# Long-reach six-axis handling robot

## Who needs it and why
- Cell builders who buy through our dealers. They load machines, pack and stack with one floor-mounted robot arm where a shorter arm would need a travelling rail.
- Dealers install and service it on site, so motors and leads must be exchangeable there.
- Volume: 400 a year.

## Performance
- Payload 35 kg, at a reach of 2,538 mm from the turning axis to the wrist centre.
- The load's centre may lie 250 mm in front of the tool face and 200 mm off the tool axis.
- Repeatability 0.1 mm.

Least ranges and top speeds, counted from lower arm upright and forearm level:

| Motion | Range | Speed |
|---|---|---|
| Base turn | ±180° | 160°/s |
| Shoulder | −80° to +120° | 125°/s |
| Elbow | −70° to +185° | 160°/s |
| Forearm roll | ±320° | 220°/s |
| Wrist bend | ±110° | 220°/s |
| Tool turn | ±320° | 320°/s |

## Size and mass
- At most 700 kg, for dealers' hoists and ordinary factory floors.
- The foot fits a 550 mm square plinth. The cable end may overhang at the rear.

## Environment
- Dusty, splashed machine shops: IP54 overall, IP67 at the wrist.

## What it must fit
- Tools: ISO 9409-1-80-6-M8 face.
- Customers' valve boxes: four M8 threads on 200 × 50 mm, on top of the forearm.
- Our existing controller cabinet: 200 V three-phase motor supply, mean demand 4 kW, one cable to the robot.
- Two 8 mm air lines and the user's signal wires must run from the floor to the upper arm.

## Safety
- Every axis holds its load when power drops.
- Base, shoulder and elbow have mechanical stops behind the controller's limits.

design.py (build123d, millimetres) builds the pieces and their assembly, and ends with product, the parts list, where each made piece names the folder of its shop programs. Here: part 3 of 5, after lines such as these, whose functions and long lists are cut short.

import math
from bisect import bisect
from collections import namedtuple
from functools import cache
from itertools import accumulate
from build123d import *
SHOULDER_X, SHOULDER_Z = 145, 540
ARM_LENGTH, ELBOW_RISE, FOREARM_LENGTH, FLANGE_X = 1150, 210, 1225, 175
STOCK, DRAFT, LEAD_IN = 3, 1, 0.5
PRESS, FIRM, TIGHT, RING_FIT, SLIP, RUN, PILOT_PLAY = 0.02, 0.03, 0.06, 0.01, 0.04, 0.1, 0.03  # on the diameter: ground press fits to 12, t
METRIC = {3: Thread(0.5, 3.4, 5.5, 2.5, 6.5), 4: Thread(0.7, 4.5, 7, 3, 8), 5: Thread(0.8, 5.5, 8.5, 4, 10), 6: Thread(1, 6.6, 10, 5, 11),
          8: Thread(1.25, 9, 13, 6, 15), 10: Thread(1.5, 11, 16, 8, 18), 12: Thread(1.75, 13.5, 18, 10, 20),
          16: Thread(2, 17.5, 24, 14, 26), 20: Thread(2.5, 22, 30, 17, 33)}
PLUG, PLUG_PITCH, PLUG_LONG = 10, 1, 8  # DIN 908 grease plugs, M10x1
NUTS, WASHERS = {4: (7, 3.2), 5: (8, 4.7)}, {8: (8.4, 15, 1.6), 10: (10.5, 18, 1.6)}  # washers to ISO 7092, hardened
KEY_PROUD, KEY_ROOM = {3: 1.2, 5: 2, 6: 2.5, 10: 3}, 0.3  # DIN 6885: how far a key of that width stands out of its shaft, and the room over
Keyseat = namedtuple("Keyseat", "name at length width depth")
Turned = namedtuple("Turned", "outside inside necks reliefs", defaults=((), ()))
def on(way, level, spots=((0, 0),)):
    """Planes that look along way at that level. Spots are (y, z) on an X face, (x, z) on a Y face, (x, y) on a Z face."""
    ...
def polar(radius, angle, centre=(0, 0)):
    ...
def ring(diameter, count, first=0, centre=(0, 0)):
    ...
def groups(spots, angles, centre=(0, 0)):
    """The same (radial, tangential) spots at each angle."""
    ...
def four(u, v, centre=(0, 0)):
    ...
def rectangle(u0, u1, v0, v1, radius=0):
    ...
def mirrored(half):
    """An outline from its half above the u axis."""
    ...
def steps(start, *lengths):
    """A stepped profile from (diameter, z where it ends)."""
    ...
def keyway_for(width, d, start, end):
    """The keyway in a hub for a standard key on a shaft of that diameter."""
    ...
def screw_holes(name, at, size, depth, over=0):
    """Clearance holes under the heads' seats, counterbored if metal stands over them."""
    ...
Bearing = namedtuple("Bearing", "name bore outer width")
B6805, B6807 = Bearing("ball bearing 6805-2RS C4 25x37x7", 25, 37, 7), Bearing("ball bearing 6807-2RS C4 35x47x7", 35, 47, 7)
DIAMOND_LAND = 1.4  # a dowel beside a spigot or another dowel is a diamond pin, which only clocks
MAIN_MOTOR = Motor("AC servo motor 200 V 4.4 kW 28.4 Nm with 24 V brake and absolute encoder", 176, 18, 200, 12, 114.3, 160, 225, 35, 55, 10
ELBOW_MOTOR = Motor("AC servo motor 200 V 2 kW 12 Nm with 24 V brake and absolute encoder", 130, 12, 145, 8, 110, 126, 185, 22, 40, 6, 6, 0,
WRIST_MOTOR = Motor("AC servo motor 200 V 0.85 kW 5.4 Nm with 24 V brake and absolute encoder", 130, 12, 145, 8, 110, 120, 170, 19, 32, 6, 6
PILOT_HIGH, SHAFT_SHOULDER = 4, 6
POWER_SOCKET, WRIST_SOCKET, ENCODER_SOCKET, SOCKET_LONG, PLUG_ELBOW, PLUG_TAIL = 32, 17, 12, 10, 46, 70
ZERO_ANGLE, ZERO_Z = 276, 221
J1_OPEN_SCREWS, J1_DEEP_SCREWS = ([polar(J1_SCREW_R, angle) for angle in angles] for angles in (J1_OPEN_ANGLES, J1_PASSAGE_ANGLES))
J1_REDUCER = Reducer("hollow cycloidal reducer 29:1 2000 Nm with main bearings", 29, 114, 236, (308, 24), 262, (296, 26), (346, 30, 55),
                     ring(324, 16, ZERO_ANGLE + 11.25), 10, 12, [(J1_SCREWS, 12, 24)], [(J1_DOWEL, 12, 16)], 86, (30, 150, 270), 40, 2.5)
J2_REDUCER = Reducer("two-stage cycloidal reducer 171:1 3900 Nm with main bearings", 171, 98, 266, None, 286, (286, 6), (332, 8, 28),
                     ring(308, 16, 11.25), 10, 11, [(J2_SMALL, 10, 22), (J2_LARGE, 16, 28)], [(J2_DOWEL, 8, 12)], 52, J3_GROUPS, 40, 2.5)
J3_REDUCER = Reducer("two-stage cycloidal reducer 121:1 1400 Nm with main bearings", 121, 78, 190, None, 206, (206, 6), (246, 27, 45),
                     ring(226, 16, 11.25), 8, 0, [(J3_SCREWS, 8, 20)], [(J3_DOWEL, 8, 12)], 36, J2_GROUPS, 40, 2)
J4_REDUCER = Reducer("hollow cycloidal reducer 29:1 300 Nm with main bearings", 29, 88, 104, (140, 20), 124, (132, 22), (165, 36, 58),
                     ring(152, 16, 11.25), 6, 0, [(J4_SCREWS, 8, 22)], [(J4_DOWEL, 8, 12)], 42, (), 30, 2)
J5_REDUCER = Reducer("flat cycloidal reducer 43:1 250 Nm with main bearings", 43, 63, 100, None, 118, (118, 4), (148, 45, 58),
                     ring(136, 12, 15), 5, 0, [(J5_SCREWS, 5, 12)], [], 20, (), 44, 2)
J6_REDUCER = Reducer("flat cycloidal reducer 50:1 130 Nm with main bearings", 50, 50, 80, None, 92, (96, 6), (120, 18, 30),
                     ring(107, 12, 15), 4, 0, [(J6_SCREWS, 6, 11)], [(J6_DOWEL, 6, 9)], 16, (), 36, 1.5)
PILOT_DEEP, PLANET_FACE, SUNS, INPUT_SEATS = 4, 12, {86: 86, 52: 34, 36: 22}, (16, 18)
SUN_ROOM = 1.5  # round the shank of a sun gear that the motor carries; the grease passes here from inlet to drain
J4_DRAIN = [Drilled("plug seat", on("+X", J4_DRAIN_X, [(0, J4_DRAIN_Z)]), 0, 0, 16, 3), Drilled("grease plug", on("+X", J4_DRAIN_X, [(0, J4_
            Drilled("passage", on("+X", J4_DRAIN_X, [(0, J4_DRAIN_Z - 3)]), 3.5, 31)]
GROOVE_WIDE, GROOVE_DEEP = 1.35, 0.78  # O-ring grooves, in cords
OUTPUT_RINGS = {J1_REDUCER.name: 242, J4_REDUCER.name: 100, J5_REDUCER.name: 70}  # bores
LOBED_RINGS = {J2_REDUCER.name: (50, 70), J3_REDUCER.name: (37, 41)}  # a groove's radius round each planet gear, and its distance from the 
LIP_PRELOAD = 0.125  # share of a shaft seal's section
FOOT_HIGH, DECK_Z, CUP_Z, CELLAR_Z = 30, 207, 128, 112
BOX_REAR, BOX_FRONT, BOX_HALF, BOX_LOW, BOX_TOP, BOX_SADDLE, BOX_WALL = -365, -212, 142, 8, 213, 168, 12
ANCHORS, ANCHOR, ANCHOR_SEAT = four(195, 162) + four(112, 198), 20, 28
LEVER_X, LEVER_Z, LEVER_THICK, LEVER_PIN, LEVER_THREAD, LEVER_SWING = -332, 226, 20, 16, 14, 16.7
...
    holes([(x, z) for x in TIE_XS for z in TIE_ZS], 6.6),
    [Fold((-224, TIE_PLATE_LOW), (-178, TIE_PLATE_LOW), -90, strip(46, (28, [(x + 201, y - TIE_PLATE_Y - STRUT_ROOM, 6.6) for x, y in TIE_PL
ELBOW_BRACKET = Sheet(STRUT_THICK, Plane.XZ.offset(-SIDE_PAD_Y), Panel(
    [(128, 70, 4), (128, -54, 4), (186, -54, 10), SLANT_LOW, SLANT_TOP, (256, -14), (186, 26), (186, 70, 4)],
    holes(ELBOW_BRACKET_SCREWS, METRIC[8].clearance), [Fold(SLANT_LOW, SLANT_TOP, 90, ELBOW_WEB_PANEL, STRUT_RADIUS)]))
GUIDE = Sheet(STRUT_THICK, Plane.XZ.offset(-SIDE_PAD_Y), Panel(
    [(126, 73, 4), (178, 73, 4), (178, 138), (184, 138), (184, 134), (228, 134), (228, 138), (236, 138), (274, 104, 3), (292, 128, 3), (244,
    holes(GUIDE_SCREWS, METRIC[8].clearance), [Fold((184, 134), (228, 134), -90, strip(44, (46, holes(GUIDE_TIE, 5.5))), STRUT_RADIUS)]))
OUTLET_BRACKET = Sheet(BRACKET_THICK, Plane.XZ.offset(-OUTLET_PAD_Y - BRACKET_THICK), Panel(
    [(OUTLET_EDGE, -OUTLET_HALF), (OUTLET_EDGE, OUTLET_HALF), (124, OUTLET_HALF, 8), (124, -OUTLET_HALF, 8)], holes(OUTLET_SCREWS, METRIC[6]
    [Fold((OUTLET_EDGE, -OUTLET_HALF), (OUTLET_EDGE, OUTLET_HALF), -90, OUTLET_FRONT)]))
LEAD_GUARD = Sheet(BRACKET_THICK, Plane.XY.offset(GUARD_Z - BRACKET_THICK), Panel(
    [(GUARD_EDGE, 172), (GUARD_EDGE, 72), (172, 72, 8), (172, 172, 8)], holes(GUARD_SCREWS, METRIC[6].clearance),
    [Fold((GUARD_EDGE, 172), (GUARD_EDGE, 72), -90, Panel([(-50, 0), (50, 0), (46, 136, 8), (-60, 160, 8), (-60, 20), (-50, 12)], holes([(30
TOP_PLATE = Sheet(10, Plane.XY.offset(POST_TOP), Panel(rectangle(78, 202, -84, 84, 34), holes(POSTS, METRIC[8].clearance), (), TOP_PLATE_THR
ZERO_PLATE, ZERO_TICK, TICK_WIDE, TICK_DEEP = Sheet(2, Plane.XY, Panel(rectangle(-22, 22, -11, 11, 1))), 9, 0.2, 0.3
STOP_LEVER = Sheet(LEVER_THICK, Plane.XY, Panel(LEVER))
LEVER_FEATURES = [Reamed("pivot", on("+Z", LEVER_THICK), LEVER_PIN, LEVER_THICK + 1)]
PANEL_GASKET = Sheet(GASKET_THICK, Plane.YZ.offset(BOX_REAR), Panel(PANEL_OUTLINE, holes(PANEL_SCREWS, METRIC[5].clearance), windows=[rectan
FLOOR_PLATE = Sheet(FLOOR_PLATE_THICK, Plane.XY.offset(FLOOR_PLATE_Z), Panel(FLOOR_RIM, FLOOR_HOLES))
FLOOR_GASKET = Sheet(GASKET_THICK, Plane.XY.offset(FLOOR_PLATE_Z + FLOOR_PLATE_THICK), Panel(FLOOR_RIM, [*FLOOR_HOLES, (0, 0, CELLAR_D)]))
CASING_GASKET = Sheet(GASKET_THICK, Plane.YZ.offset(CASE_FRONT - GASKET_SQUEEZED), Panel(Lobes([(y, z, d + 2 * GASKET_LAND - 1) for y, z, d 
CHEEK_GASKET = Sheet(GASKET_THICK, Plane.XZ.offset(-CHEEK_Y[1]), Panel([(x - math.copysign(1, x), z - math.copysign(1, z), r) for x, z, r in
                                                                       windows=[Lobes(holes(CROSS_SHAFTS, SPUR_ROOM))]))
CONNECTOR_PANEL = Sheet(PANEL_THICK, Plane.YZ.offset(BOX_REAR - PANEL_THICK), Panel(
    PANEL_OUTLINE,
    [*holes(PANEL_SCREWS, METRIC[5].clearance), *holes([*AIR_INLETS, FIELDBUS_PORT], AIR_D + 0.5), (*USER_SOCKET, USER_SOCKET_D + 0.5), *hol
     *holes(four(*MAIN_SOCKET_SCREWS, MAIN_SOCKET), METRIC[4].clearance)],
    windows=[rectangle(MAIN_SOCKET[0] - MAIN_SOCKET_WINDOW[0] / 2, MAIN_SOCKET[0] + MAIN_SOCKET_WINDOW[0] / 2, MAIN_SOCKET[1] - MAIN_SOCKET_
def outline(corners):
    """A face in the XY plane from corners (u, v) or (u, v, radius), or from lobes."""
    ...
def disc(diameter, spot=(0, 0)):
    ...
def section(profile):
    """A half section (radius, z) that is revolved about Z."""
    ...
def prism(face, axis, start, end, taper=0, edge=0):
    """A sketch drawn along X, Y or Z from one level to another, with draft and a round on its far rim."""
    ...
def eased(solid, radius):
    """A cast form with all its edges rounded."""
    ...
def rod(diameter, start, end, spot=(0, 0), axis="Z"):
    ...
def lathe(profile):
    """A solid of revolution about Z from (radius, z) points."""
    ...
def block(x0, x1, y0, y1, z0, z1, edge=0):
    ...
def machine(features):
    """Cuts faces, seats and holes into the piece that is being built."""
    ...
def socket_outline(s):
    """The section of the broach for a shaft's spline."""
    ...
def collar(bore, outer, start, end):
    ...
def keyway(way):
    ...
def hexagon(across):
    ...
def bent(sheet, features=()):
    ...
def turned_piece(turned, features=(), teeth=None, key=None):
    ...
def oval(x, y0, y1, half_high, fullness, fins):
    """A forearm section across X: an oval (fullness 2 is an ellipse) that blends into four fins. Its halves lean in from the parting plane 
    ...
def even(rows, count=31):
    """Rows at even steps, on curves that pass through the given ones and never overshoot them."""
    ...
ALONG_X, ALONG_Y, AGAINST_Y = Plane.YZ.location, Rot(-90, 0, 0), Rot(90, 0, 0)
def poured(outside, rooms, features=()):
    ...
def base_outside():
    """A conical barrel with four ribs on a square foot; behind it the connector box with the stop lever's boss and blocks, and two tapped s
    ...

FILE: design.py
@cache
def base_rooms():
    """The cellar under the reducer's cup, the cable way into the box with the bosses for earth and clamp, and the cup."""
    inner = BOX_HALF - BOX_WALL - 5
    with BuildPart() as cellar:
        revolve(section([(0, -STOCK), (CELLAR_D / 2, -STOCK), (168, CELLAR_Z, 14), (0, CELLAR_Z)]), Axis.Z)
        low, top = BOX_LOW + BOX_WALL + 2, BOX_TOP - BOX_WALL - 1
        way = [(BOX_REAR - 20, low), (-100, low), (-100, CELLAR_Z - 8), (-194, CELLAR_Z - 8, 10), (-194, BOX_SADDLE - BOX_WALL, 8),
               (BOX_FRONT - BOX_WALL, BOX_SADDLE - BOX_WALL, 8), (BOX_FRONT - BOX_WALL, top, 8), (BOX_REAR - 20, top)]
        add(prism(outline(way), "Y", -inner, inner))
        add(rod(CABLE_TUBE_SEAT - 2 * STOCK, CELLAR_Z - 1, CUP_Z + 10))
        add(block(ANCHORAGE_X - 2, ANCHORAGE_X + 24, ANCHORAGE_Y - 28, ANCHORAGE_Y + 28, low - 8, ANCHORAGE_TOP, 3), mode=Mode.SUBTRACT)
        add(block(EARTH_X - 1, EARTH_X + 24, EARTH_AT[0] - 12, EARTH_AT[0] + 12, low - 8, EARTH_AT[1] + 12, 3), mode=Mode.SUBTRACT)
    cup = J1_REDUCER.case / 2 - STOCK
    return cellar.part, lathe([(0, CUP_Z + 4), (46, CUP_Z + 4), (50, CUP_Z), (cup - 1.5, CUP_Z, 8), (cup, DECK_Z + STOCK + 1), (0, DECK_Z + STOCK + 1)])


def make_base():
    return poured(base_outside(), base_rooms(), BASE_FEATURES)


@cache
def head_table():
    """The round table with its drum, the four transport pads, the bosses for the brackets and the dog for the stop lever."""
    low = HEAD_Z - STOCK
    with BuildPart() as table:
        revolve(section([(0, low), (168, low), (169, HEAD_Z + 1), (PLATE_R, HEAD_Z + 1), (PLATE_R - 1, PLATE_TOP, 5), (DRUM_R + 8, PLATE_TOP, 8), (DRUM_R, DRUM_TOP, 8), (0, DRUM_TOP)]), Axis.Z)
        add(prism(outline([(-180, -120), (-180, 120), (-252, 50, 80), (-252, -50, 80)]), "Z", HEAD_Z + 1, PLATE_TOP - 8, 2, 4))
        for side in (-1, 1):
            add(prism(outline([(150, side * 60), (232, side * 60, 4), (226, side * 128, 12), (168, side * 204, 14), (100, side * 204)]), "Z", HEAD_Z + 1, PLATE_TOP - 2, 2, 4))
            for x in (-PAD_X, PAD_X):
                add(prism(outline(rectangle(x - PAD_WIDE / 2 - 1, x + PAD_WIDE / 2 + 1, side * 110, side * (PAD_Y + STOCK), 2)), "Z", HEAD_Z + 1, DRUM_TOP - 3, DRAFT))
        add(prism(outline(rectangle(-154, -116, -195, -131, 6)), "Z", HEAD_Z + 1, BRACKET_Z + 2, DRAFT))
        add(prism(outline(rectangle(-224, -179, -15, 19, 6)), "Z", PLATE_TOP - 10, TIE_PLATE_Z + 2, DRAFT))
        add(prism(outline(DOG), "Z", HEAD_Z + 4, DOG_Z, 2, 3))
    return table.part

@cache
def head_tower():
    """The shoulder wall with its stop lugs, lifting ear and ribs, and the pedestal of the J1 motor."""
    x, y = J1_MOTOR
    half, pad = PEDESTAL_HALF, MAIN_MOTOR.flange / 2
    with BuildPart() as tower:
        add(prism(disc(2 * WALL_R, SHOULDER), "Y", WALL_FACE - STOCK, WALL_BACK, edge=14))
        add(eased(prism(outline(WALL_NECK), "Y", WALL_FACE + 1, WALL_BACK - 16), 6))
        add(prism(outline(rectangle(SHOULDER_X - pad, SHOULDER_X + pad, SHOULDER_Z - pad, SHOULDER_Z + pad, 10)), "Y", WALL_BACK - 2, J2_MOTOR_Y + STOCK))
        for lug, (y0, y1) in ((FRONT_LUG, LUG_Y), (REAR_LUG, REAR_LUG_Y)):
            add(eased(prism(outline(lug), "Y", y0 + 1, y1), 3))
        add(prism(outline(EAR), "Y", *EAR_Y, edge=3))
        loft([Plane.XY.offset(z) * outline(rectangle(rear, front, WALL_FACE + 4, left, radius)) for z, rear, front, left, radius in BUTTRESS])
        add(eased(prism(outline(REAR_RIB), "X", 51, 71), 5))
        add(prism(outline(rectangle(x - half, x + half, y - half, y + half, 10)), "Z", PEDESTAL_TOP + STOCK, PEDESTAL_TOP - PEDESTAL_SLAB, edge=4))
        add(prism(outline(rectangle(x - half + 18, x + half - 18, y - half + 4, y + half - 24, 18)), "Z", PLATE_TOP - 4, PEDESTAL_TOP - 4))
        add(block(x - half + 3, x + half - 3, y - 9, y + 9, PLATE_TOP - 9, PEDESTAL_TOP - 5, 4))
        add(block(x - 9, x + 9, y, y + half - 3, PLATE_TOP - 9, PEDESTAL_TOP - 5, 4))
        add([rod(28, DRUM_TOP - 6, PEDESTAL_TOP - 6, spot) for spot in J1_DEEP_SCREWS])
    return tower.part


@cache
def head_rooms():
    """The gear room with the pinion's well and the cable tube's hole; the reducer's cup with the motor shaft's hole."""
    with BuildPart() as gears:
        revolve(section([(0, HEAD_Z - STOCK), (J1_ROOM_R + 1, HEAD_Z - STOCK), (J1_ROOM_R, J1_ROOM_TOP + 1, 6), (53, J1_ROOM_TOP + 1), (50, J1_ROOM_TOP - 2), (33, J1_ROOM_TOP - 2), (33, DRUM_TOP), (0, DRUM_TOP)]), Axis.Z)
        add(prism(disc(J1_PINION_ROOM, J1_MOTOR), "Z", PEDESTAL_TOP + STOCK, J1_GEAR_Z - 6, edge=3))
        add(prism(disc(J1_WELL - 2 * STOCK, J1_MOTOR), "Z", PEDESTAL_TOP + STOCK, J1_BEARING_Z + 2 + STOCK, edge=3))
    with BuildPart() as cup:
        add(prism(disc(J2_REDUCER.case - 2 * STOCK, SHOULDER), "Y", WALL_FACE - STOCK, J2_FLOOR, edge=3))
        add(rod(MAIN_MOTOR.pilot - 2 * STOCK, J2_FLOOR - 1, J2_MOTOR_Y + STOCK, SHOULDER, "Y"))
    return gears.part, cup.part


def make_turning_head():
    return poured(head_table() + head_tower(), head_rooms(), HEAD_FEATURES)


def arm_flanks():
    """The lower arm seen from the side: two hubs and a straight beam, joined by long curves."""
    def waist(radius, blend):
        rise = math.sqrt((radius + blend) ** 2 - (ARM_HALF + blend) ** 2)
        return rise, math.degrees(math.atan2(rise, ARM_HALF + blend))

    (low, a), (high, b) = waist(HUB_R, ARM_BLENDS[0]), waist(ELBOW_HUB_R - 4, ARM_BLENDS[1])
    right = [[(0, -HUB_R), polar(HUB_R, -30), polar(HUB_R, a)],
             [polar(HUB_R, a), polar(ARM_BLENDS[0], 180 + a / 2, (ARM_HALF + ARM_BLENDS[0], low)), (ARM_HALF, low)],
             [(ARM_HALF, low), (ARM_HALF, ARM_LENGTH - high)],
             [(ARM_HALF, ARM_LENGTH - high), polar(ARM_BLENDS[1], 180 - b / 2, (ARM_HALF + ARM_BLENDS[1], ARM_LENGTH - high)), polar(ELBOW_HUB_R - 4, -b, ELBOW_HUB)],
             [polar(ELBOW_HUB_R - 4, angle, ELBOW_HUB) for angle in (-b, 40, 90)]]
    runs = right + [[(-x, z) for x, z in run[::-1]] for run in right[::-1]]
    return Face(Wire([Edge.make_three_point_arc(*run) if len(run) == 3 else Edge.make_line(*run) for run in runs]))


@cache
def arm_outside():
    """A cranked beam with a dished hub at the shoulder and a flat one at the elbow, pads for the harness plates, the J2 stop block, the J3 stop pin's boss and four more bosses."""
    beam = prism(arm_flanks(), "Y", -95, -290, DRAFT) & prism(outline(ARM_OUTER + ARM_INNER), "X", -200, 200)
    for side, radius in zip((-1, 1), ARM_EDGE):
        cheeks = [f for f in beam.faces() if side * f.normal_at().Y > 0.3]
        edges = [e for f in cheeks for e in f.edges()]
        beam = beam.fillet(radius, [e for e in edges if sum(e.is_same(other) for other in edges) == 1])
    with BuildPart() as arm:
        add(beam)
        add(prism(disc(2 * ELBOW_HUB_R + 2, ELBOW_HUB), "Y", ELBOW_HUB_Y[1], ELBOW_HUB_Y[0], DRAFT, 5))
        add(prism(disc(218, ELBOW_HUB), "Y", ELBOW_HUB_Y[1] - 6, J3_FACE + PILOT_DEEP + STOCK, DRAFT))
        add(prism(disc(300), "Y", -110, J2_FACE + PILOT_DEEP + STOCK, 5))
        dish = lathe([(0, -DISH_FLOOR), (DISH_R, -DISH_FLOOR, 10), (DISH_LIP, 216), (DISH_LIP + 4, 260), (0, 260)])
        add(AGAINST_Y * dish & prism(outline(rectangle(-200, 200, -200, DISH_TOP)), "Y", -150, -270, -8), mode=Mode.SUBTRACT)
        add(prism(disc(186, ELBOW_HUB), "Y", -290, ELBOW_HUB_Y[0] - 0.5, 2, 4), mode=Mode.SUBTRACT)
        for spot in HUB_BOSSES:
            add(prism(disc(26, spot), "Y", DISH_FLOOR + 5, ARM_OUTER[0][0] - 2, 3, 2))
        for y, z in ARM_PADS:
            add(prism(outline(rectangle(-62, 62, z - 16, z + 16, 8)), "Y", y + 8, y - 2, 5))
        add(prism(outline(ARM_STOP), "Y", ARM_PARTING - 4, STOP_END_Y + 2, 1.5, 3))
        for x0, x1, y0, y1, z0, z1 in ARM_BLOCKS:
            add(prism(outline(rectangle(x0, x1, z0, z1, 6)), "Y", y0, y1, 1.5, 3))
        add(prism(disc(74, STOP_PIN_AT), "Y", -178, STOP_PIN_Y, 2))
        for y, spot, d in ((J2_FACE + 8, (0, 0), 132), (J3_FACE + 8, ELBOW_HUB, 68)):
            add(prism(disc(d, spot), "Y", y, y - 18, 10, 4), mode=Mode.SUBTRACT)
    return arm.part


@cache
def arm_rooms():
    """The hollow of the beam, with the two windows that its core hangs in."""
    low, high = ARM_ROOM
    side = [(y + ARM_WALL, z, r) for y, z, r in ARM_OUTER[3:5]]
    rim = [(-245 + ARM_WALL, low, 15), *side, (-275 + ARM_WALL, high, 15), (-172 - ARM_WALL, high, 15), *[(y - ARM_WALL, z, r) for y, z, r in ARM_INNER[3:5]], (-105 - ARM_WALL, low, 15)]
    beam = prism(outline(rim), "X", ARM_WALL - ARM_HALF + 2, ARM_HALF - ARM_WALL - 2)
    with BuildPart() as room:
        add(beam.fillet(12, [e for f in beam.faces().filter_by(Axis.X) for e in f.edges()]))
        for z in CORE_WINDOWS:
            add(rod(CORE_WINDOW_D, -220, -300, (0, z), "Y"))
    return (room.part,)


def make_lower_arm():
    return poured(arm_outside(), arm_rooms(), ARM_FEATURES)


@cache
def casing_box():
    """The gear box behind the upper arm, with the motor plate's rim, the pads, and four posts, the rear two of them bridged."""
    with BuildPart() as box:
        add(prism(outline(CASE_OUTLINE), "X", CASE_REAR + 1, CASE_FLOOR + 3, edge=3))
        add(prism(outline([(y - 5 * math.copysign(1, y), z - 5 * math.copysign(1, z), r) for y, z, r in CASE_OUTLINE]), "X", CASE_FLOOR, CASE_FRONT + STOCK))
        add(prism(disc(TUBE_FLANGE_D - 2), "X", CASE_FRONT + STOCK, CASE_FLOOR + 22, edge=8))
        for y, z in WRIST_MOTORS.values():
            half = WRIST_MOTOR.flange / 2 - 1
            add(prism(outline(rectangle(y - half, y + half, z - half, z + half, 14)), "X", CASE_REAR + 4, CASE_REAR - STOCK))
        add(prism(outline(SIDE_PAD), "Y", -70, SIDE_PAD_Y - STOCK))
        add(prism(disc(30, CASE_PLUG), "Y", -70, -122, edge=2))
        add(prism(outline(rectangle(132, 168, -64, 64, 8)), "Y", 150, OUTLET_PAD_Y + STOCK))
        add(prism(outline(rectangle(110, 170, 98, 126, 8)), "Z", -120, GUARD_Z - STOCK))
        add(prism(outline(rectangle(PLATE_PAD_X - 10, PLATE_PAD_X + 10, -28, 28, 4)), "Y", -120, PLATE_PAD_Y, edge=1))
        add(block(REAR_POST_X - 10, REAR_POST_X + 8, -POSTS[1][1], POSTS[1][1], 105, POST_TOP + STOCK))
        for x, y in POSTS:
            add(prism(outline(rectangle(x - 11, x + 11, y - 15, y + 15, 5)), "Z", 105, POST_TOP + STOCK))
    return box.part


@cache
def casing_wall():
    """The round wall that carries the J3 reducer and motor, its web and rib to the gear box, the crescent of J3's stop, and two lugs for slings; the lower one takes the setting pin."""
    pad = ELBOW_MOTOR.flange / 2 + 1
    with BuildPart() as wall:
        add(eased(prism(outline(ELBOW_WEB), "Y", *ELBOW_WEB_Y), 4))
        add(prism(outline(ELBOW_POCKET), "Y", ELBOW_WEB_Y[1] + 1, ELBOW_POCKET_Y, 2, 4), mode=Mode.SUBTRACT)
        add(prism(disc(2 * J3_WALL_R, J3_AXIS), "Y", J3_WALL_FACE - STOCK, J3_WALL_BACK, edge=8))
        crescent = [[polar(r, angle, J3_AXIS) for angle in (CRESCENT_ENDS[0], sum(CRESCENT_ENDS) / 2, CRESCENT_ENDS[1])] for r in CRESCENT_R]
        rim = [*[Edge.make_three_point_arc(*arc) for arc in crescent], *[Edge.make_line(crescent[0][k], crescent[1][k]) for k in (0, 2)]]
        add(eased(prism(Face(Wire(rim)), "Y", J3_WALL_BACK - 5, CRESCENT_Y), 2))
        add(prism(outline(rectangle(-pad, pad, -ELBOW_RISE - pad, -ELBOW_RISE + pad, 10)), "Y", J3_WALL_BACK - 2, J3_MOTOR_Y + STOCK))
        add(prism(disc(40, (0, pad + 12 - ELBOW_RISE)), "Y", J3_WALL_BACK - 2, 0, edge=6))
        add(eased(prism(outline(ELBOW_RIB), "X", 88, 108), 4))
        for angle in ELBOW_LUGS:
            add(prism(Pos(*J3_AXIS) * Rot(0, 0, angle) * outline(ELBOW_LUG), "Y", *ELBOW_LUG_Y, edge=4))
    return wall.part


@cache
def casing_rooms():
    """The gear room with a well for each pinion; the J3 reducer's cup."""
    front = CASE_FRONT + STOCK
    with BuildPart() as gears:
        add(prism(disc(2 * GEAR_ROOM_R), "X", front, CASE_FLOOR - 1, edge=5))
        add(rod(46, CASE_FLOOR - 2, CASE_FLOOR + 2, axis="X"), mode=Mode.SUBTRACT)
        for axis, spot in WRIST_MOTORS.items():
            add(rod(PINION_ROOM[axis], CASE_REAR - STOCK, front, spot, "X"))
    with BuildPart() as cup:
        add(prism(disc(J3_REDUCER.case - 2 * STOCK, J3_AXIS), "Y", J3_WALL_FACE - STOCK, J3_FLOOR, edge=3))
        add(rod(ELBOW_MOTOR.pilot - 2 * STOCK, J3_FLOOR - 1, J3_MOTOR_Y + STOCK, J3_AXIS, "Y"))
    return gears.part, cup.part


def make_elbow_casing():
    return poured(casing_box() + casing_wall(), casing_rooms(), CASING_FEATURES)


@cache
def case_cover_outside():
    """The front of the gear box: it holds the J4 gear's bearing and carries the upper arm tube."""
    rear, front = CASE_FRONT - STOCK, COVER_FRONT + STOCK
    with BuildPart() as cover:
        add(prism(outline([(y - 4 * math.copysign(1, y), z - 4 * math.copysign(1, z), r) for y, z, r in CASE_OUTLINE]), "X", rear, front, DRAFT))
        add(prism(disc(TUBE_FLANGE_D + 1), "X", rear, front, DRAFT))
        add(prism(disc(104), "X", rear, J4_BEARING_X - STOCK, 8))
        add(ALONG_X * lathe([(0, 160), (33, 160), (31.5, rear), (33, 198), (82, 198, 6), (86, front + 1), (0, front + 1)]), mode=Mode.SUBTRACT)
    return cover.part


def make_casing_cover():
    return poured(case_cover_outside(), (), CASE_COVER_FEATURES)


def make_upper_arm_tube():
    """Along its own z. The flange, the pilot, the far end and the seats of reducer and seal are turned."""
    rear, clear = COVER_FRONT - PILOT_DEEP, TUBE_FLANGE_D / 2 + 10
    with BuildPart() as tube:
        revolve(section(TUBE_RAW + TUBE_CORE), Axis.Z)
        for chips in ([(0, rear - 9), (0, rear), *TUBE_NEAR, (clear, TUBE_NEAR[-1][1]), (clear, rear - 9)], [*TUBE_FAR, (clear, TUBE_FAR[0][1])],
                      [(clear, TUBE_END + 9), (clear, TUBE_END), *TUBE_SEAT, *TUBE_SEAL_SEAT, (0, TUBE_SEAL_SEAT[-1][1]), (0, TUBE_END + 9)]):
            revolve(section(chips), Axis.Z, mode=Mode.SUBTRACT)
        machine(TUBE_FEATURES)
    return tube.part


def forearm_loft(wall=0):
    rows = [(x, y0 + wall, y1 - wall, high - wall, n, 0 if wall else fins) for x, y0, y1, high, n, fins in even(FOREARM_ROWS)]
    return Solid.make_loft([oval(*row) for row in rows if not wall or row[0] <= FOREARM_ROOM_END])


@cache
def forearm_outside():
    """A round root, four fins that run out into a rounded square beam with two bosses, and the knuckle of J5."""
    def draws(high):
        """Tops lean both ways from the parting."""
        return prism(outline(mirrored([(50, high - 1.5), (0, high), (-50, high - 1.5)])), "X", rear, x)

    rear, x = J4_FACE - PILOT_DEEP - STOCK, FOREARM_LENGTH
    with BuildPart() as arm:
        add(forearm_loft())
        add(ALONG_X * lathe([(0, rear - 2), (NECK_D / 2, rear), (NECK_D / 2, ROOT_X - 1), (ROOT_D / 2, ROOT_X + 2, 4), (ROOT_D / 2 - 1, ROOT_END + 1), (0, ROOT_END + 4)]))
        for side in (-1, 1):
            add(prism(outline(rectangle(rear + 8, ROOT_END - 4, -8, 8, 5)), "Y", side * 60, side * (ROOT_D / 2 + 2), 4, 2))
            add(prism(outline(rectangle(rear + 8, ROOT_PAD_HOLES[0] + 19, -22, 22, 6)), "Z", side * 60, side * (ROOT_D / 2 + 5), 10) & draws(ROOT_D / 2 + 3 + 1.5 * (side > 0)))
        for boss in BOSS_XS:
            add(Solid.make_loft([(Plane.XY.offset(z) * outline([(boss - long, 0), (boss - long + 2, -wide, 6), (boss + long - 2, -wide, 6), (boss + long, 0), (boss + long - 2, wide, 6), (boss - long + 2, wide, 6)])).outer_wire()
                                 for z, long, wide in ((28, 32, 41), (BOSS_TOP + 4, 11, 34))]) & draws(BOSS_TOP + 3))
        knuckle = [polar(TIP_R, angle, TIP) for angle in (-40, -90, -140, 140, 90, 40)]
        knuckle = Face(Wire([Edge.make_three_point_arc(*knuckle[:3]), Edge.make_line(*knuckle[2:4]), Edge.make_three_point_arc(*knuckle[3:]), Edge.make_line(knuckle[5], knuckle[0])]))
        add(prism(knuckle, "Y", 0, TIP_LEFT + 2, DRAFT))
        add(prism(knuckle, "Y", 0, TIP_DISC_Y[1] - 2, DRAFT))
        add(prism(disc(2 * TIP_DISC_R, TIP), "Y", TIP_DISC_Y[0] - STOCK, TIP_DISC_Y[1], edge=4))
        for side in (-1, 1):
            add(prism(outline([(x - 78, side * 50), (x - 68, side * TIP_SCOOP, 12), (x - 26, side * TIP_SCOOP, 8), (x - 18, side * 50)]), "Y", -26, 60), mode=Mode.SUBTRACT)
    return arm.part


@cache
def forearm_rooms():
    """One core runs from the root to the tip, with a branch to the J5 reducer."""
    with BuildPart() as room:
        add(forearm_loft(FOREARM_WALL))
        add(ALONG_X * lathe([(0, J4_FACE - 12), (37, J4_FACE - 12), (41, ROOT_END + 10), (0, ROOT_END + 10)]))
        add(rod(SHAFT_WAY, FOREARM_ROOM_END - 30, FOREARM_LENGTH + TIP_FRONT + 6, axis="X"))
        add(rod(48, 0, TIP_DISC_Y[0] - STOCK, TIP, "Y"))
        for boss in BOSS_XS:
            add(block(boss - 14, boss + 14, -50, 50, 30, 60, 5), mode=Mode.SUBTRACT)
    return (room.part,)


def make_forearm():
    return poured(forearm_outside(), forearm_rooms(), FOREARM_FEATURES)


@cache
def wrist_outside():
    """A fork: the ring round the J5 reducer on the right, the gear cheek on the left, and the nose that holds the J6 reducer."""
    ring_rim = [polar(RING_R, 64), (-RING_R, 0), polar(RING_R, -64), (NOSE_FRONT - 8, -46), (NOSE_FRONT - 8, 46)]
    ring_face = Face(Wire([Edge.make_three_point_arc(*ring_rim[:3]), *[Edge.make_line(p, q) for p, q in zip(ring_rim[2:], ring_rim[3:] + ring_rim[:1])]]))
    with BuildPart() as housing:
        add(prism(ring_face, "Y", RING_Y[1], RING_Y[0] + 3, DRAFT, 5))
        add(prism(disc(2 * RING_R + 1), "Y", RING_Y[1], RING_Y[0] - STOCK, DRAFT))
        add(prism(outline(CHEEK), "Y", CHEEK_Y[0], CHEEK_Y[1] + STOCK, DRAFT))
        add(block(NOSE_REAR + 1, NOSE_FRONT - 4, RING_Y[1] - 10, CHEEK_Y[0] + 10, -48, 48, 8))
        add(prism(outline(RING_BEVEL), "Z", -RING_R, RING_R), mode=Mode.SUBTRACT)
        add(ALONG_X * lathe([(0, NOSE_REAR), (NOSE_R - 10, NOSE_REAR), (NOSE_R, NOSE_REAR + 11, 8), (NOSE_R, NOSE_FRONT + STOCK), (0, NOSE_FRONT + STOCK)]))
        add(prism(outline([(CROSS_X - 25, -25, 24.9), (NOSE_REAR + 10, -25), (NOSE_REAR + 10, 25), (CROSS_X - 25, 25, 24.9)]), "Y", CHEEK_Y[0] + 2, -23, edge=6))
        for side in (-1, 1):
            add(prism(outline(rectangle(100, 120, -28, 28, 4)), "Z", side * 48, side * (NOSE_R + 3), 3, 2))
        add(prism(outline(rectangle(NOSE_PAD_X - 10, NOSE_PAD_X + 6, -15, 15, 3)), "Y", -50, NOSE_PAD_Y, 3))
        for spot in CROSS_SHAFTS:
            add(prism(disc(SPUR_ROOM - 2 * STOCK, spot), "Y", CHEEK_Y[1] + STOCK, CHEEK_FLOOR + STOCK, 3), mode=Mode.SUBTRACT)
    return housing.part


@cache
def wrist_rooms():
    """The J5 reducer's passage and the J6 reducer's cup."""
    cup = prism(disc(J6_REDUCER.case - 2 * STOCK), "X", NOSE_FRONT + STOCK, J6_FACE - J6_REDUCER.length + STOCK - 1, 3)
    return rod(RING_BORE - 2 * STOCK, RING_Y[1] + 1, RING_Y[0] - STOCK, axis="Y"), cup


def make_wrist_housing():
    return poured(wrist_outside(), wrist_rooms(), WRIST_FEATURES)


@cache
def gear_cover_outside():
    """A shallow lid with sloping edges over the spur gears."""
    (x0, z0, r), (x1, z1, _) = CHEEK[0], CHEEK[2]
    rims = [(CHEEK_Y[1] - STOCK, 0.5, 0.5), (CHEEK_Y[1] + 7, 1, 1), (CHEEK_COVER_Y - 2, 16, 12)]
    with BuildPart() as cover:
        loft([Plane.XZ.offset(-y) * outline(rectangle(x0 + dx, x1 - dx, z0 + dz, z1 - dz, r)) for y, dx, dz in rims], ruled=True)
        add(prism(disc(26), "Y", CHEEK_COVER_Y - 4, CHEEK_COVER_Y, 10))
    return cover.part


@cache
def gear_cover_rooms():
    return (prism(outline(GEAR_COVER_ROOM), "Y", CHEEK_Y[1] - STOCK, CHEEK_Y[1] + 7, 10),)


def make_gear_cover():
    return poured(gear_cover_outside(), gear_cover_rooms(), GEAR_COVER_FEATURES)


# ================================================================ turned, cut and bent pieces
def make_cable_tube():
    return turned_piece(CABLE_TUBE)


def make_tube_liner():
    return turned_piece(LINER)


def make_j1_gear():
    return turned_piece(J1_GEAR, J1_GEAR_FEATURES, J1_GEAR_TEETH)


def make_j1_pinion():
    return turned_piece(J1_PINION, (), J1_PINION_TEETH, J1_PINION_KEYWAY)


def make_pinion(axis):
    return turned_piece(PINIONS[axis], (), PINION_TEETH[axis], PINION_KEYWAY)


def make_gear(axis):
    return turned_piece(GEARS[axis], (), GEAR_TEETH[axis], GEAR_KEYWAYS[axis])


def shaft_features(axis):
    s = SHAFTS[axis]
    return [Keyseat("keyseat", [Plane((s.seat / 2, 0, s.start + KEY_END + s.long / 2), x_dir=(0, 0, 1), z_dir=(1, 0, 0))], s.long, s.key, KEYSEAT_DEEP)]

def make_shaft(axis):
    """Bar or tube with a keyed seat at the rear and a spline at the front."""
    return turned_piece(SHAFT_PROFILES[axis], shaft_features(axis), SHAFTS[axis].spline)


def splined_mitre(blank, axis, socket):
    with BuildPart() as pinion:
        add(turned_piece(blank, [MITRE_TEETH[f"{axis} pinion"]]))
        add(prism(outline(socket_outline(SHAFTS[axis])), "Z", *socket), mode=Mode.SUBTRACT)
    return pinion.part


def make_j5_mitre_pinion():
    """Its hollow shank takes the J5 shaft's spline from behind and carries the J6 pinion inside."""
    return splined_mitre(J5_MITRE_PINION, "J5", J5_SOCKET)


def make_j6_mitre_pinion():
    """Bored right through for the broach; a cap closes its front."""
    return splined_mitre(J6_MITRE_PINION, "J6", J6_SOCKET)


def make_tail_sleeve():
    return turned_piece(TAIL_SLEEVE)


def make_mitre_wheel(axis):
    return turned_piece(MITRE_WHEELS[axis], [MITRE_TEETH[f"{axis} wheel"]], key=WHEEL_KEYWAYS[axis])


@cache
def make_cross_shaft():
    """A mitre gear on a shank that ends in a hexagon for the spur gear."""
    return turned_piece(CROSS_SHAFT, [MITRE_TEETH["cross shaft"], *CROSS_SHAFT_FEATURES])


def make_bearing_sleeve():
    return turned_piece(SLEEVE, SLEEVE_FEATURES)


def make_bearing_spacer():
    return turned_piece(BEARING_SPACER)


def make_spur_gear():
    with BuildPart() as gear:
        add(turned_piece(SPUR_GEAR, (), SPUR_TEETH))
        extrude(hexagon(HEXAGON), SPUR_TEETH.end, mode=Mode.SUBTRACT)
    return gear.part


def make_j5_cover():
    return turned_piece(J5_COVER, J5_COVER_FEATURES)


def make_seal_ring():
    return turned_piece(SEAL_RING)


def make_tool_flange():
    return turned_piece(TOOL_FLANGE, TOOL_FLANGE_FEATURES)


def make_connector_panel():
    return bent(CONNECTOR_PANEL)


def make_panel_gasket():
    return bent(PANEL_GASKET)


def make_floor_plate():
    return bent(FLOOR_PLATE)


def make_floor_gasket():
    return bent(FLOOR_GASKET)


def make_casing_gasket():
    return bent(CASING_GASKET)


def make_cheek_gasket():
    return bent(CHEEK_GASKET)


def make_stop_lever():
    return bent(STOP_LEVER, LEVER_FEATURES)


def make_zero_plate():
    with BuildPart() as plate:
        add(bent(ZERO_PLATE))
        add(block(-TICK_WIDE / 2, TICK_WIDE / 2, -ZERO_TICK, ZERO_TICK, ZERO_PLATE.thickness - TICK_DEEP, ZERO_PLATE.thickness), mode=Mode.SUBTRACT)
    return plate.part


def make_lower_harness_plate():
    return bent(LOWER_PLATE)


def make_upper_harness_plate():
    return bent(UPPER_PLATE)


def make_saddle_clamp():
    return bent(SADDLE)


def make_base_bracket():
    return bent(BASE_BRACKET)


def make_base_saddle():
    return bent(BASE_SADDLE)


def make_head_bracket():
    return bent(HEAD_BRACKET)


def make_tie_plate():
    return bent(TIE_PLATE)


def make_elbow_bracket():
    return bent(ELBOW_BRACKET)


def make_harness_guide():
    return bent(GUIDE)


def make_outlet_bracket():
    return bent(OUTLET_BRACKET)


def make_lead_guard():
    return bent(LEAD_GUARD)


def make_top_plate():
    return bent(TOP_PLATE)


def make_battery_board():
    """Two lithium cells keep the six encoders' counts while the cabinet is off."""
    length, width, thickness = BOARD
    with BuildPart() as board:
        with BuildSketch():
            Rectangle(length, width)
            with Locations(*BOARD_SCREWS):
                Circle(BOARD_HOLE / 2, mode=Mode.SUBTRACT)
            with Locations(*HOLDER_PEGS):
                Circle(PEG_D / 2, mode=Mode.SUBTRACT)
        extrude(amount=thickness)
    return board.part


# ================================================================ bought pieces
def thread(male, d, start, end, pitch=0):
    return {"male": male, "d": d, "pitch": pitch or METRIC[d].pitch, "from": list(start), "to": list(end)}


@cache
def make_screw(size, length):
    head = METRIC[size].head / 2
    with BuildPart() as screw:
        revolve(section([(0, -length), (size / 2, -length), (size / 2, 0), (head, 0), (head, 0.9 * size), (head - 0.1 * size, size), (0, size)]), Axis.Z)
        extrude(Plane.XY.offset(size) * hexagon(METRIC[size].key), -0.55 * size, mode=Mode.SUBTRACT)
    return screw.part


def make_anchor_bolt():
    return make_screw(ANCHOR, ANCHOR_SEAT + 3)


@cache
def make_grease_plug():
    with BuildPart() as plug:
        revolve(section([(0, -PLUG_LONG), (PLUG / 2, -PLUG_LONG), (PLUG / 2, 0), (7, 0), (7, 3), (0, 3)]), Axis.Z)
        extrude(Plane.XY.offset(3) * hexagon(5), -5, mode=Mode.SUBTRACT)
    return plug.part


def make_lever_pin():
    top = LEVER_THICK + 0.2
    with BuildPart() as pin:
        revolve(section([(0, -LEVER_THREAD), (6, -LEVER_THREAD), (6, 0), ((LEVER_PIN - RUN) / 2, 0), ((LEVER_PIN - RUN) / 2, top), (12, top), (12, top + 5), (0, top + 5)]), Axis.Z)
        extrude(Plane.XY.offset(top + 5) * hexagon(8), -5, mode=Mode.SUBTRACT)
    return pin.part


def make_buffer():
    """A polyurethane pad cast on a steel plate, with two sunk screw holes."""
    long, wide, thick = BUFFER
    with BuildPart() as pad:
        add(prism(outline(rectangle(-long / 2, long / 2, -wide / 2, wide / 2, 4)), "Z", 0, thick, edge=2))
        machine([screw_holes("screws", on("+Z", BUFFER_PLATE, [(u, 0) for u in BUFFER_HOLES]), 6, BUFFER_PLATE, thick)])
    return pad.part


@cache
def make_o_ring(bore, cord):
    return Solid.make_torus((bore + cord) / 2, cord / 2)


def lobed_way(r):
    """The middle line of the groove that runs round a reducer's three planet gears: (centre, start, degrees) of each arc."""
    lobe, waist = LOBED_RINGS[r.name]
    crank = math.hypot(*planet_spots(r)[1][0])
    blend = (waist ** 2 + crank ** 2 - crank * waist - lobe ** 2) / (2 * lobe + crank - 2 * waist)
    arcs = []
    for angle in r.cranks:
        inner, before, after = Vector(polar(crank, angle)), Vector(polar(waist + blend, angle - 60)), Vector(polar(waist + blend, angle + 60))
        start, end = (inner + (outer - inner).normalized() * lobe for outer in (before, after))
        sweep = 2 * inner.get_angle(end - inner)
        arcs += [(inner, start, sweep), (after, end, 120 - sweep)]
    return arcs


def along_lobes(r, profile):
    """A section in the XZ plane, carried round the groove."""
    bits = [Solid.revolve(Plane(start, x_dir=start - centre) * profile, abs(sweep), Axis(centre, (0, 0, sweep))) for centre, start, sweep in lobed_way(r)]
    return bits[0].fuse(*bits[1:])


def make_lip_seal(bore, outer, width):
    """Its lip is drawn into the shaft by the preload."""
    b, o, lip = bore / 2, outer / 2, bore / 2 - LIP_PRELOAD * (outer - bore) / 2
    return lathe([(o, 0), (o, width), (b + 0.3 * (o - b), width), (lip, 0.5 * width), (lip, 0.3 * width), (b + 0.5 * (o - b), 0.7 * width), (b + 0.7 * (o - b), 0.7 * width), (b + 0.7 * (o - b), 0)])


def slit(shape, gap):
    """A flat ring, opened on its +x side."""
    size = shape.bounding_box().max
    return shape - block(0, size.X + 1, -gap / 2, gap / 2, -1, size.Z + 1)


def make_end_cap(bore, thick=END_CAP_THICK):
    """Its rubber rim is drawn into the bore by the squeeze."""
    wall = min(2, thick / 3)
    rim = bore / 2 + wall / 4
    return lathe([(0, -wall), (rim - wall, -wall), (rim - wall, -thick), (rim, -thick), (rim, 0), (0, 0)])


def make_harness_grommet():
    """Moulded round the leads. It closes the cable way and turns with the head; the leads twist in the tube and the cellar below it."""
    with BuildPart() as grommet:
        with BuildSketch():
            Circle(TUBE_PASSAGE / 2 + 1)
            for d, radius, angle in LEADS.values():
                with Locations(polar(radius, angle + 180)):
                    Circle(d / 2, mode=Mode.SUBTRACT)
        extrude(amount=-GROMMET_THICK)
    return grommet.part


def make_ring_terminal():
    """Its barrel points along -x."""
    with BuildPart() as terminal:
        extrude(outline(rectangle(-12, 6, -6, 6, 5)), TERMINAL_THICK)
        add(rod(7, -9, -TERMINAL_LONG, (0, 3.7), "X"))
        add(rod(6.4, 0, TERMINAL_THICK), mode=Mode.SUBTRACT)
    return terminal.part


@cache
def make_bearing(b):
    """Inner ring and outer ring."""
    r0, r1, mid = b.bore / 2, b.outer / 2, b.width / 2
    high = r1 - r0
    ball, centre = min(0.3 * high, 0.36 * b.width), (r0 + r1) / 2
    crown = lambda grow: [(centre + 0.5 * ball, mid - ball - grow), (centre + ball + grow, mid - 0.45 * ball - grow), (centre + ball + grow, mid + 0.45 * ball + grow), (centre + 0.5 * ball, mid + ball + grow)]
    land = centre - 0.6 * ball
    inner = lathe([(r0, 0), (land, 0), (land, mid - 0.8 * ball), *crown(0), (land, mid + 0.8 * ball), (land, b.width), (r0, b.width)])
    outer = lathe([(centre + 0.5 * ball, 0), *crown(0.03), (centre + 0.5 * ball, b.width), (r1, b.width), (r1, 0)])
    return inner, outer


def make_diamond_pin(d, long):
    """The round shank is pressed in. The head bears on two lands and is relieved along x."""
    shank = long / 2 - 1
    with BuildPart() as pin:
        with BuildSketch(Plane.XY.offset(shank)):
            Circle((d - SLIP) / 2)
            Polygon(*mirrored([(d / 3, 0), (DIAMOND_LAND / 2, d / 2), (-DIAMOND_LAND / 2, d / 2), (-d / 3, 0)]), align=None, mode=Mode.INTERSECT)
        extrude(amount=long - shank)
        add(rod(d + PRESS, 0, shank))
    return pin.part


@cache
def make_key(width, high, long):
    return prism(outline(rectangle(-long / 2, long / 2, -width / 2, width / 2, width / 2)), "Z", 0, high)


def sunk_key(width, d, start, end):
    return block(0, d / 2 + KEY_PROUD[width], -width / 2, width / 2, start, end)


def motor_sockets(m):
    """Where the power plug and the encoder plug seat."""
    box_z, cap = -0.6 * m.length, 0.3 * m.body
    power = Plane((m.body / 2 + 13, 0, box_z - 6), x_dir=(1, 0, 0), z_dir=(0, 0, -1)) if m is WRIST_MOTOR else Plane((m.body / 2 + 20, 0, box_z), x_dir=(0, 0, 1), z_dir=(1, 0, 0))
    encoder = Plane((cap + 3, 0, 11 - m.length), x_dir=(0, 0, 1), z_dir=(1, 0, 0)) if m is MAIN_MOTOR else Plane((0.6 * cap, 0, -m.length), x_dir=(1, 0, 0), z_dir=(0, 0, -1))
    return power.location, encoder.location


def socket_d(m):
    return WRIST_SOCKET if m is WRIST_MOTOR else POWER_SOCKET


@cache
def make_motor(m):
    """Housing, rotor, stator, brake, encoder and the two bearings of a servo motor."""
    r, long, half, journal = m.body / 2, m.length, m.flange / 2, m.shaft / 2 + 3
    z = lambda share: -round(share * long)
    room, cap = r - 12, 0.3 * m.body
    power, encoder = motor_sockets(m)
    with BuildPart() as housing:
        extrude(outline(rectangle(-half, half, -half, half, 14)), -m.thick)
        add(rod(m.pilot - PILOT_PLAY, 0, PILOT_HIGH))
        if m.fins:
            revolve(section([(0, -1), (r + 3, -1), (r + 3, z(0.17)), (r, z(0.19)), (r, z(0.5)), (r + 4, z(0.51)), (r + 4, z(0.55)), (r, z(0.56)), (r, z(0.66)), (r - 3, z(0.67)),
                             (r - 6, z(0.84), 5), (cap + 8, z(0.88)), (cap + 2, z(0.9)), (cap, -long, 3), (0, -long)]), Axis.Z)
            fin = prism(outline([(r - 10, z(0.66)), (r + 7, z(0.66)), (r + 5, z(0.82)), (r - 10, z(0.85))]), "Y", -1.6, 1.6)
            add([Rot(0, 0, a) * fin for a in (360 * (k + 0.5) / m.fins for k in range(m.fins)) if 30 < a < 330 and abs(a % 90 - 45) > 9])
            for spot in groups([(r + 1, 0)], (70, 110, 160, 200, 250, 290)):
                add(rod(0.1 * m.body, -2, z(0.6), spot))
        else:
            for start, end, inset in ((-1, z(0.16), 1), (z(0.16), z(0.58), 3), (z(0.58), z(0.8), 1)):
                a, b = half - inset, half - inset - 24
                add(prism(outline(groups([(a, -b), (a, b), (b, b)], (0, 90, 180, 270))), "Z", start, end))
            add([Rot(0, 0, a) * block(half - 4, half - 0.5, y - 3, y + 3, z(0.58), z(0.16)) for a in (90, 180, 270) for y in (-30, -15, 0, 15, 30)])
            add(prism(outline(rectangle(-46, 46, -46, 46, 16)), "Z", z(0.8), -long, 3, 4))
        if m is WRIST_MOTOR:
            add([block(r - 10, r + 25, -20, 20, power.position.Z, z(0.42), 3), block(8, cap + 10, -26, 26, 1.5 - long, z(0.86), 2)])
        else:
            add(block(r - 14, r + 20, -32, 32, power.position.Z - 34, power.position.Z + 30, 4))
        if m is MAIN_MOTOR:
            add(block(cap - 10, cap + 3, -12, 12, 1 - long, 24 - long))
        add([power * rod(socket_d(m), -1, SOCKET_LONG), encoder * rod(ENCODER_SOCKET, -1, SOCKET_LONG)])
        seat = journal + 14
        revolve(section([(0, PILOT_HIGH), (journal + RUN, PILOT_HIGH), (journal + RUN, -4), (seat, -4), (seat, -18), (room, -18), (room, z(0.56)), (seat, z(0.56)), (seat, z(0.56) - 12), (room - 8, z(0.56) - 12),
                         (room - 8, z(0.82)), (cap - 5, z(0.82)), (cap - 5, 4 - long), (0, 4 - long)]), Axis.Z, mode=Mode.SUBTRACT)
        add(collar(m.pilot, m.pilot + 2 * GROOVE_WIDE * 2, -GROOVE_DEEP * 2, 0), mode=Mode.SUBTRACT)
        machine([screw_holes("flange", on("+Z", 0, ring(m.circle, 4, 45)), m.screw, m.thick)])
    drum = 0.55 * room
    with BuildPart() as rotor:
        revolve(section([(0, z(0.93)), (5, z(0.93)), (5, z(0.81)), (journal, z(0.81)), (journal, z(0.56) + 0.1), (journal + 3, z(0.56) + 0.1), (journal + 3, z(0.5)), (drum, z(0.5)), (drum, -28), (journal + 3, -28),
                         (journal + 3, -18.1), (journal, -18.1), (journal, SHAFT_SHOULDER), ((m.shaft - PRESS) / 2, SHAFT_SHOULDER), ((m.shaft - PRESS) / 2, m.shaft_length), (0, m.shaft_length)]), Axis.Z)
        add(sunk_key(m.key, m.shaft, SHAFT_SHOULDER + 3, m.shaft_length - 3))
        add(rod(m.tap, m.shaft_length - 2.6 * m.tap, m.shaft_length), mode=Mode.SUBTRACT)
    stator = lathe([(drum + 0.8, -28), (drum + 4, -28), (drum + 4, -21, 2), (room - 4, -21, 2), (room - 4, -28), (room, -28), (room, z(0.5)), (room - 4, z(0.5)), (room - 4, z(0.5) - 7, 2), (drum + 4, z(0.5) - 7, 2), (drum + 4, z(0.5)), (drum + 0.8, z(0.5))])
    return {"housing": housing.part, "rotor": rotor.part, "stator": stator, "brake": collar(2 * journal + 1, 2 * room - 16, z(0.8), z(0.56) - 14),
            "encoder": collar(10.5, 2 * cap - 10, z(0.95), z(0.85)), "front bearing": collar(2 * journal + 0.05, 2 * seat, -18, -4), "rear bearing": collar(2 * journal + 0.05, 2 * seat, z(0.56) - 12, z(0.56))}


def motor_threads(m):
    ends = lambda place: (place.position, (place * Pos(0, 0, SOCKET_LONG)).position)
    power, encoder = motor_sockets(m)
    return {"housing": [thread(True, socket_d(m), *ends(power), 1), thread(True, ENCODER_SOCKET, *ends(encoder), 1)],
            "rotor": [thread(False, m.tap, (0, 0, m.shaft_length), (0, 0, m.shaft_length - 2.6 * m.tap))]}


@cache
def make_plug(d):
    """A round plug with a coupling nut. The large one has an elbow, whose outlet points along its +x."""
    r = d / 2
    with BuildPart() as plug:
        revolve(section([(r, 0), (r + 3, 0), (r + 3, 14, 1), (r + 1, 14), (r + 1, 14 + d), (0, 14 + d), (0, SOCKET_LONG), (r, SOCKET_LONG)]), Axis.Z)
        if d == POWER_SOCKET:
            add(Pos(0, 0, PLUG_ELBOW) * Solid.make_sphere(r + 3))
            add(Pos(0, 0, PLUG_ELBOW) * ALONG_X * lathe([(0, 0), (r + 0.5, 0), (r + 0.5, 30), (r + 4, 30), (r + 4, 44), (11, 46), (10, PLUG_TAIL), (0, PLUG_TAIL)]))
    return plug.part


def reducer_levels(r):
    """Main bearing, the discs' thickness, and the depth at which the discs begin."""
    wide, high, thick = round(0.13 * r.length), round(0.06 * r.output) + 2, round(0.12 * r.length)
    return Bearing(r.name, r.output - 2 * high, r.output + RUN, wide), thick, r.length - 2 * thick - wide - 4


def planet_spots(r):
    radius = min(round(0.165 * r.output), (r.output - r.input) // 4 - 1)
    return radius, groups([(SUNS[r.input] / 2 + radius, 0)], r.cranks) if r.cranks else []

def make_reducer(r):
    """Case with its ring of pins, output carrier, input shaft, lobed disc, crankshaft with its planet gear, and output seal."""
    bearing, thick, front = reducer_levels(r)
    rc, rb, rear, (flange, f0, f1), (nose, setback) = r.output / 2, bearing.bore / 2, front + 2 * thick + 1, r.flange, r.nose
    pin_ring, pin = rc - 0.2 * (rc - rb), 0.02 * r.output
    with BuildPart() as case:
        revolve(section([(rc + 4, -setback), (nose / 2, -setback), (nose / 2, -f0), (flange / 2 - 1, -f0), (flange / 2, -f0 - 1), (flange / 2, -f1), (r.case / 2 + GROOVE_WIDE * r.cord, -f1),
                         (r.case / 2 + GROOVE_WIDE * r.cord, GROOVE_DEEP * r.cord - f1), ((r.case - PILOT_PLAY) / 2, GROOVE_DEEP * r.cord - f1), ((r.case - PILOT_PLAY) / 2, 1 - r.length), (r.case / 2 - 1, -r.length),
                         (rc + RUN / 2, -r.length), (rc + RUN / 2, -rear), (pin_ring, -rear), (pin_ring, -front), (rc + RUN / 2, -front), (rc + RUN / 2, -setback - 6), (rc + 4, -setback - 6)]), Axis.Z)
        add([rod(2 * pin, -rear + 0.5, -front - 0.5, spot) for spot in ring(2 * pin_ring, r.pins)])
        machine([screw_holes("flange", on("+Z", -f0 - r.sunk, r.bolts), r.bolt, f1 - f0, r.sunk)])
        if r is J1_REDUCER:
            notch = METRIC[r.bolt].counterbore / 2
            add([Pos(*spot) * Rot(0, 0, math.degrees(math.atan2(spot[1], spot[0]))) * block(0, 2 * notch, -notch, notch, -f0 - r.sunk, -f0) for spot in r.bolts], mode=Mode.SUBTRACT)
            add(Rot(0, 0, ZERO_ANGLE) * block(flange / 2 - 2, flange, -40, 40, -f1, -f0), mode=Mode.SUBTRACT)
        if r is J4_REDUCER:
            machine(J4_DRAIN)
    planet, cranks = planet_spots(r)
    crank, post = round(0.08 * r.output), (rb - r.input / 2) / 2 - 2
    posts = groups([((rb + r.input / 2) / 2 + 2, 0)], [a + 60 for a in r.cranks] or range(0, 360, 60))
    top = [((r.cap[0] - PILOT_PLAY) / 2, 0), ((r.cap[0] - PILOT_PLAY) / 2, -r.cap[1]), (rc, -r.cap[1])] if r.cap else [(rc - PILOT_PLAY / 2, 0), (rc - PILOT_PLAY / 2, -PILOT_DEEP), (rc, -PILOT_DEEP - 1)]
    bore, step = r.input / 2 + (SUN_ROOM if r in (J2_REDUCER, J3_REDUCER) else RUN / 2), bearing.width + 1 - front
    centre = {J4_REDUCER.name: [(bore, -21), (17, -21), (17, -B6805.width), ((B6805.outer - RING_FIT) / 2, -B6805.width), ((B6805.outer - RING_FIT) / 2, 0)], J5_REDUCER.name: [(bore, -19), (6, -19), (6, 0)],
              J6_REDUCER.name: [(bore, -19), (0, -19), (0, -4), (FLANGE_PILOT[0] / 2, -4), (FLANGE_PILOT[0] / 2, 0)]}.get(r.name, [(bore, 0)])
    with BuildPart() as carrier:
        revolve(section([*top, (rc, step), (rb + 1.5, step), (rb + 1.5, step - 1), (rb, step - 1), (rb, -front), (bore, -front), *centre]), Axis.Z)
        add([rod(post, -rear - 1, 1 - front, spot) for spot in posts])
        revolve(section([(bore, -rear), (rb, -rear), (rb, -rear - bearing.width), (rb + 1.5, -rear - bearing.width), (rb + 1.5, -r.length), (bore, -r.length)]), Axis.Z)
        for spot in cranks:
            add([rod(2 * planet + 3, -PLANET_FACE - 3, 0, spot), rod(crank, -r.length, 0, spot)], mode=Mode.SUBTRACT)
        if groove := OUTPUT_RINGS.get(r.name):
            add(collar(groove, groove + 2 * GROOVE_WIDE * r.cord, -GROOVE_DEEP * r.cord, 0), mode=Mode.SUBTRACT)
        if r.name in LOBED_RINGS:
            add(along_lobes(r, section(rectangle(-GROOVE_WIDE * r.cord / 2, GROOVE_WIDE * r.cord / 2, -GROOVE_DEEP * r.cord, 1))), mode=Mode.SUBTRACT)
        add([rod(size, -depth, 0, spot) for spots, size, depth in r.taps + r.dowels for spot in spots], mode=Mode.SUBTRACT)
    lobes, tips = r.pins - 1, pin_ring - pin - 0.2
    arcs = [Edge.make_three_point_arc(*[polar(tips - pin * drop, 360 * (k + share) / lobes) for share, drop in run]) for k in range(lobes) for run in (((0, 0.5), (0.25, 0), (0.5, 0.5)), ((0.5, 0.5), (0.75, 1), (1, 0.5)))]
    eyes = [disc(r.input + 7), *[disc(post + 3, spot) for spot in posts], *[disc(1.5 * crank, spot) for spot in cranks]]
    parts = {"case": case.part, "carrier": carrier.part, "disc": prism(Face(Wire(arcs), [eye.outer_wire() for eye in eyes]), "Z", 0, thick),
             "input": reducer_input(r, front, rear), "seal": make_lip_seal(r.output, r.output + 8, 6)}
    if cranks:
        parts["crankshaft"] = lathe([(d / 2, z) for d, z in steps(-r.length, (0, -r.length), (crank, -rear + 0.5), (1.5 * crank, -front - 0.5), (crank, -PLANET_FACE - 2), (2 * planet - 0.4, -2), (0, -2))][1:-1])
    return parts


def reducer_input(r, front, rear):
    """The input runs in the carrier, but those of J2 and J3 stand clear of it: they are sun gears that are screwed to the motor and come out with it."""
    d = r.input
    middle = [(d, RUN - rear), (d + 6, -front - RUN)]
    turn = lambda start, outside, inside: turned_piece(Turned(steps(start, *outside), steps(start, *inside) if inside else []))
    with BuildPart() as shaft:
        if r is J1_REDUCER:
            top = J1_GEAR_Z - J1_FACE
            add(turn(-r.length, [*middle, (d, 4), (J1_GEAR_HUB, top), (d - SLIP, top + 8)], [(CABLE_TUBE_D + 2, top + 8)]))
            add([rod(6, 4, top, spot) for spot in J1_GEAR_SCREWS], mode=Mode.SUBTRACT)
        elif r.cranks:
            m, face, seat = (MAIN_MOTOR, J2_FACE - J2_MOTOR_Y, INPUT_SEATS[0]) if r is J2_REDUCER else (ELBOW_MOTOR, J3_FACE - J3_MOTOR_Y, INPUT_SEATS[1])
            start, floor = face + SHAFT_SHOULDER + 2, face + m.shaft_length
            add(turn(start, [(d, -PLANET_FACE - 3), (SUNS[d], -1)], [(m.shaft, floor), (METRIC[m.tap].clearance, -seat), (METRIC[m.tap].counterbore, -1)]))
            add(keyway(keyway_for(m.key, m.shaft, start, floor)), mode=Mode.SUBTRACT)
        elif r is J4_REDUCER:
            s, floor = SHAFTS["J4"], J4_SOCKET[1] - J4_FACE
            add(turn(-r.length, [*middle, (d, -22)], [(s.socket + 4, HOB_ROOM - 1 - r.length), (s.socket, floor), (s.bore, -22)]))
            add(prism(outline(socket_outline(s)), "Z", -r.length, floor), mode=Mode.SUBTRACT)
        else:
            axis, apex = ("J5", J5_FACE) if r is J5_REDUCER else ("J6", CROSS_X - J6_FACE)
            stub = STUBS[axis][1]
            end, shoulder = apex + math.ceil(WHEEL_KEYWAYS[axis].start), apex + stub.shoulder
            add(turn(end, [(stub.d + PRESS, shoulder), (stub.d + 5, -r.length), *middle, (d, -20)], []))
            add(sunk_key(stub.key, stub.d, end + 1, shoulder - 1))
    return shaft.part


def make_main_socket():
    """The rectangular socket for the cable from the cabinet, with its locking lever: power, brakes and encoders. Its six inserts clip out, and pass the cable tube on their leads."""
    (wide, high), rows = MAIN_SOCKET_WINDOW, [13 * (k - 2.5) for k in range(6)]
    with BuildPart() as socket:
        extrude(outline(rectangle(-35, 35, -62, 62, 5)), 4)
        extrude(outline(rectangle(-wide / 2 - 1, wide / 2 + 1, -high / 2 - 1, high / 2 + 1, 5)), 28)
        extrude(outline(rectangle(1 - wide / 2, wide / 2 - 1, 1 - high / 2, high / 2 - 1, 4)), -22)
        add(block(3 - wide / 2, wide / 2 - 3, 4 - high / 2, high / 2 - 4, 20, 28), mode=Mode.SUBTRACT)
        add([block(-18, 18, y - 6, y + 6, 19, 32) for y in rows])
        add([rod(6, 24, 32, (x, y)) for x in (-8, 8) for y in rows[:3]] + [rod(4, 24, 32, (x, y)) for x in (-12, 0, 12) for y in rows[3:]], mode=Mode.SUBTRACT)
        add([block(wide / 2, wide / 2 + 8, y - 4, y + 4, 12, 36) for y in (-34, 34)] + [rod(9, -40, 40, (wide / 2 + 6, 36), "Y")])
        machine([screw_holes("flange", on("+Z", 4, four(*MAIN_SOCKET_SCREWS)), 4, 4)])
    return socket.part


@cache
def make_bulkhead(d, front, long, bore):
    """A round socket or an air coupling that a nut holds in a panel."""
    with BuildPart() as fitting:
        revolve(section([(bore / 2, -14), (d / 2, -14), (d / 2, 0), (front / 2, 0), (front / 2, 0.3 * long), (front / 2 - 2, 0.35 * long), (front / 2 - 2, 0.5 * long), (front / 2, 0.55 * long), (front / 2, long, 2), (bore / 2, long)]), Axis.Z)
    return fitting.part


@cache
def make_nut(d, across, start, end):
    return prism(Face(hexagon(across).outer_wire(), [disc(d).outer_wire()]), "Z", start, end)


# ================================================================ assembly
BLUE, BLACK, ZINC = "#1565c8 paint", "#2b2d2e paint", "zinc steel"
ALUMINIUM, GEAR_STEEL, SHEET_STEEL, STRUCTURAL = "aluminium A356", "case-hardening steel 16MnCr5", "steel DC01", "structural steel S355"  # A356 in the T6 temper
BRACKET_STEEL = "mild steel S235"  # the thin brackets are bent to a radius of one thickness
pieces, bodies, copies, ways = {}, {"base": []}, {}, {}


def fit(name, entry, shape, *places):
    """The copies of one piece, each at a (body, place). Notes them for the product's lists."""
    pieces[name] = entry
    for body, place in places:
        copies.setdefault(name, []).append(copy := f"{name}-{len(copies.get(name, [])) + 1}")
        bodies.setdefault(body, []).append(copy)
        ways[copy] = Plane(place).z_dir
    return [place * shape for _, place in places]


def made(name, material, finish, shape, *places, folder=None):
    entry = {"folder": folder or name.lower().replace(" ", "_"), "material": material, "finish": finish}
    return fit(name, entry, shape, *places)


def bought(name, what, shape, *places, material="steel", finish="steel", **more):
    return fit(name, {"bought": what, "material": material, "finish": finish, **more}, shape, *places)


def at(body, frame, planes):
    return [(body, frame * plane.location) for plane in planes]


def seats(features, name):
    return [plane for feature in features if feature.name == name for plane in feature.at]


def screws(name, size, length, places, finish="blackened steel"):
    """Class 12.9; all go in with medium thread locker."""
    return fit(name, {"bought": f"ISO4762 M{size}x{length}", "finish": finish}, make_screw(size, length), *places)


def lifted(places, by):
    return [(body, place * Pos(0, 0, by)) for body, place in places]


def behind(places, by):
    return [(body, place * Rot(180, 0, 0) * Pos(0, 0, by)) for body, place in places]


def plain_nuts(name, size, places):
    return fit(name, {"bought": f"ISO4032 M{size}", "finish": ZINC}, make_nut(size, NUTS[size][0], 0, NUTS[size][1]), *places)
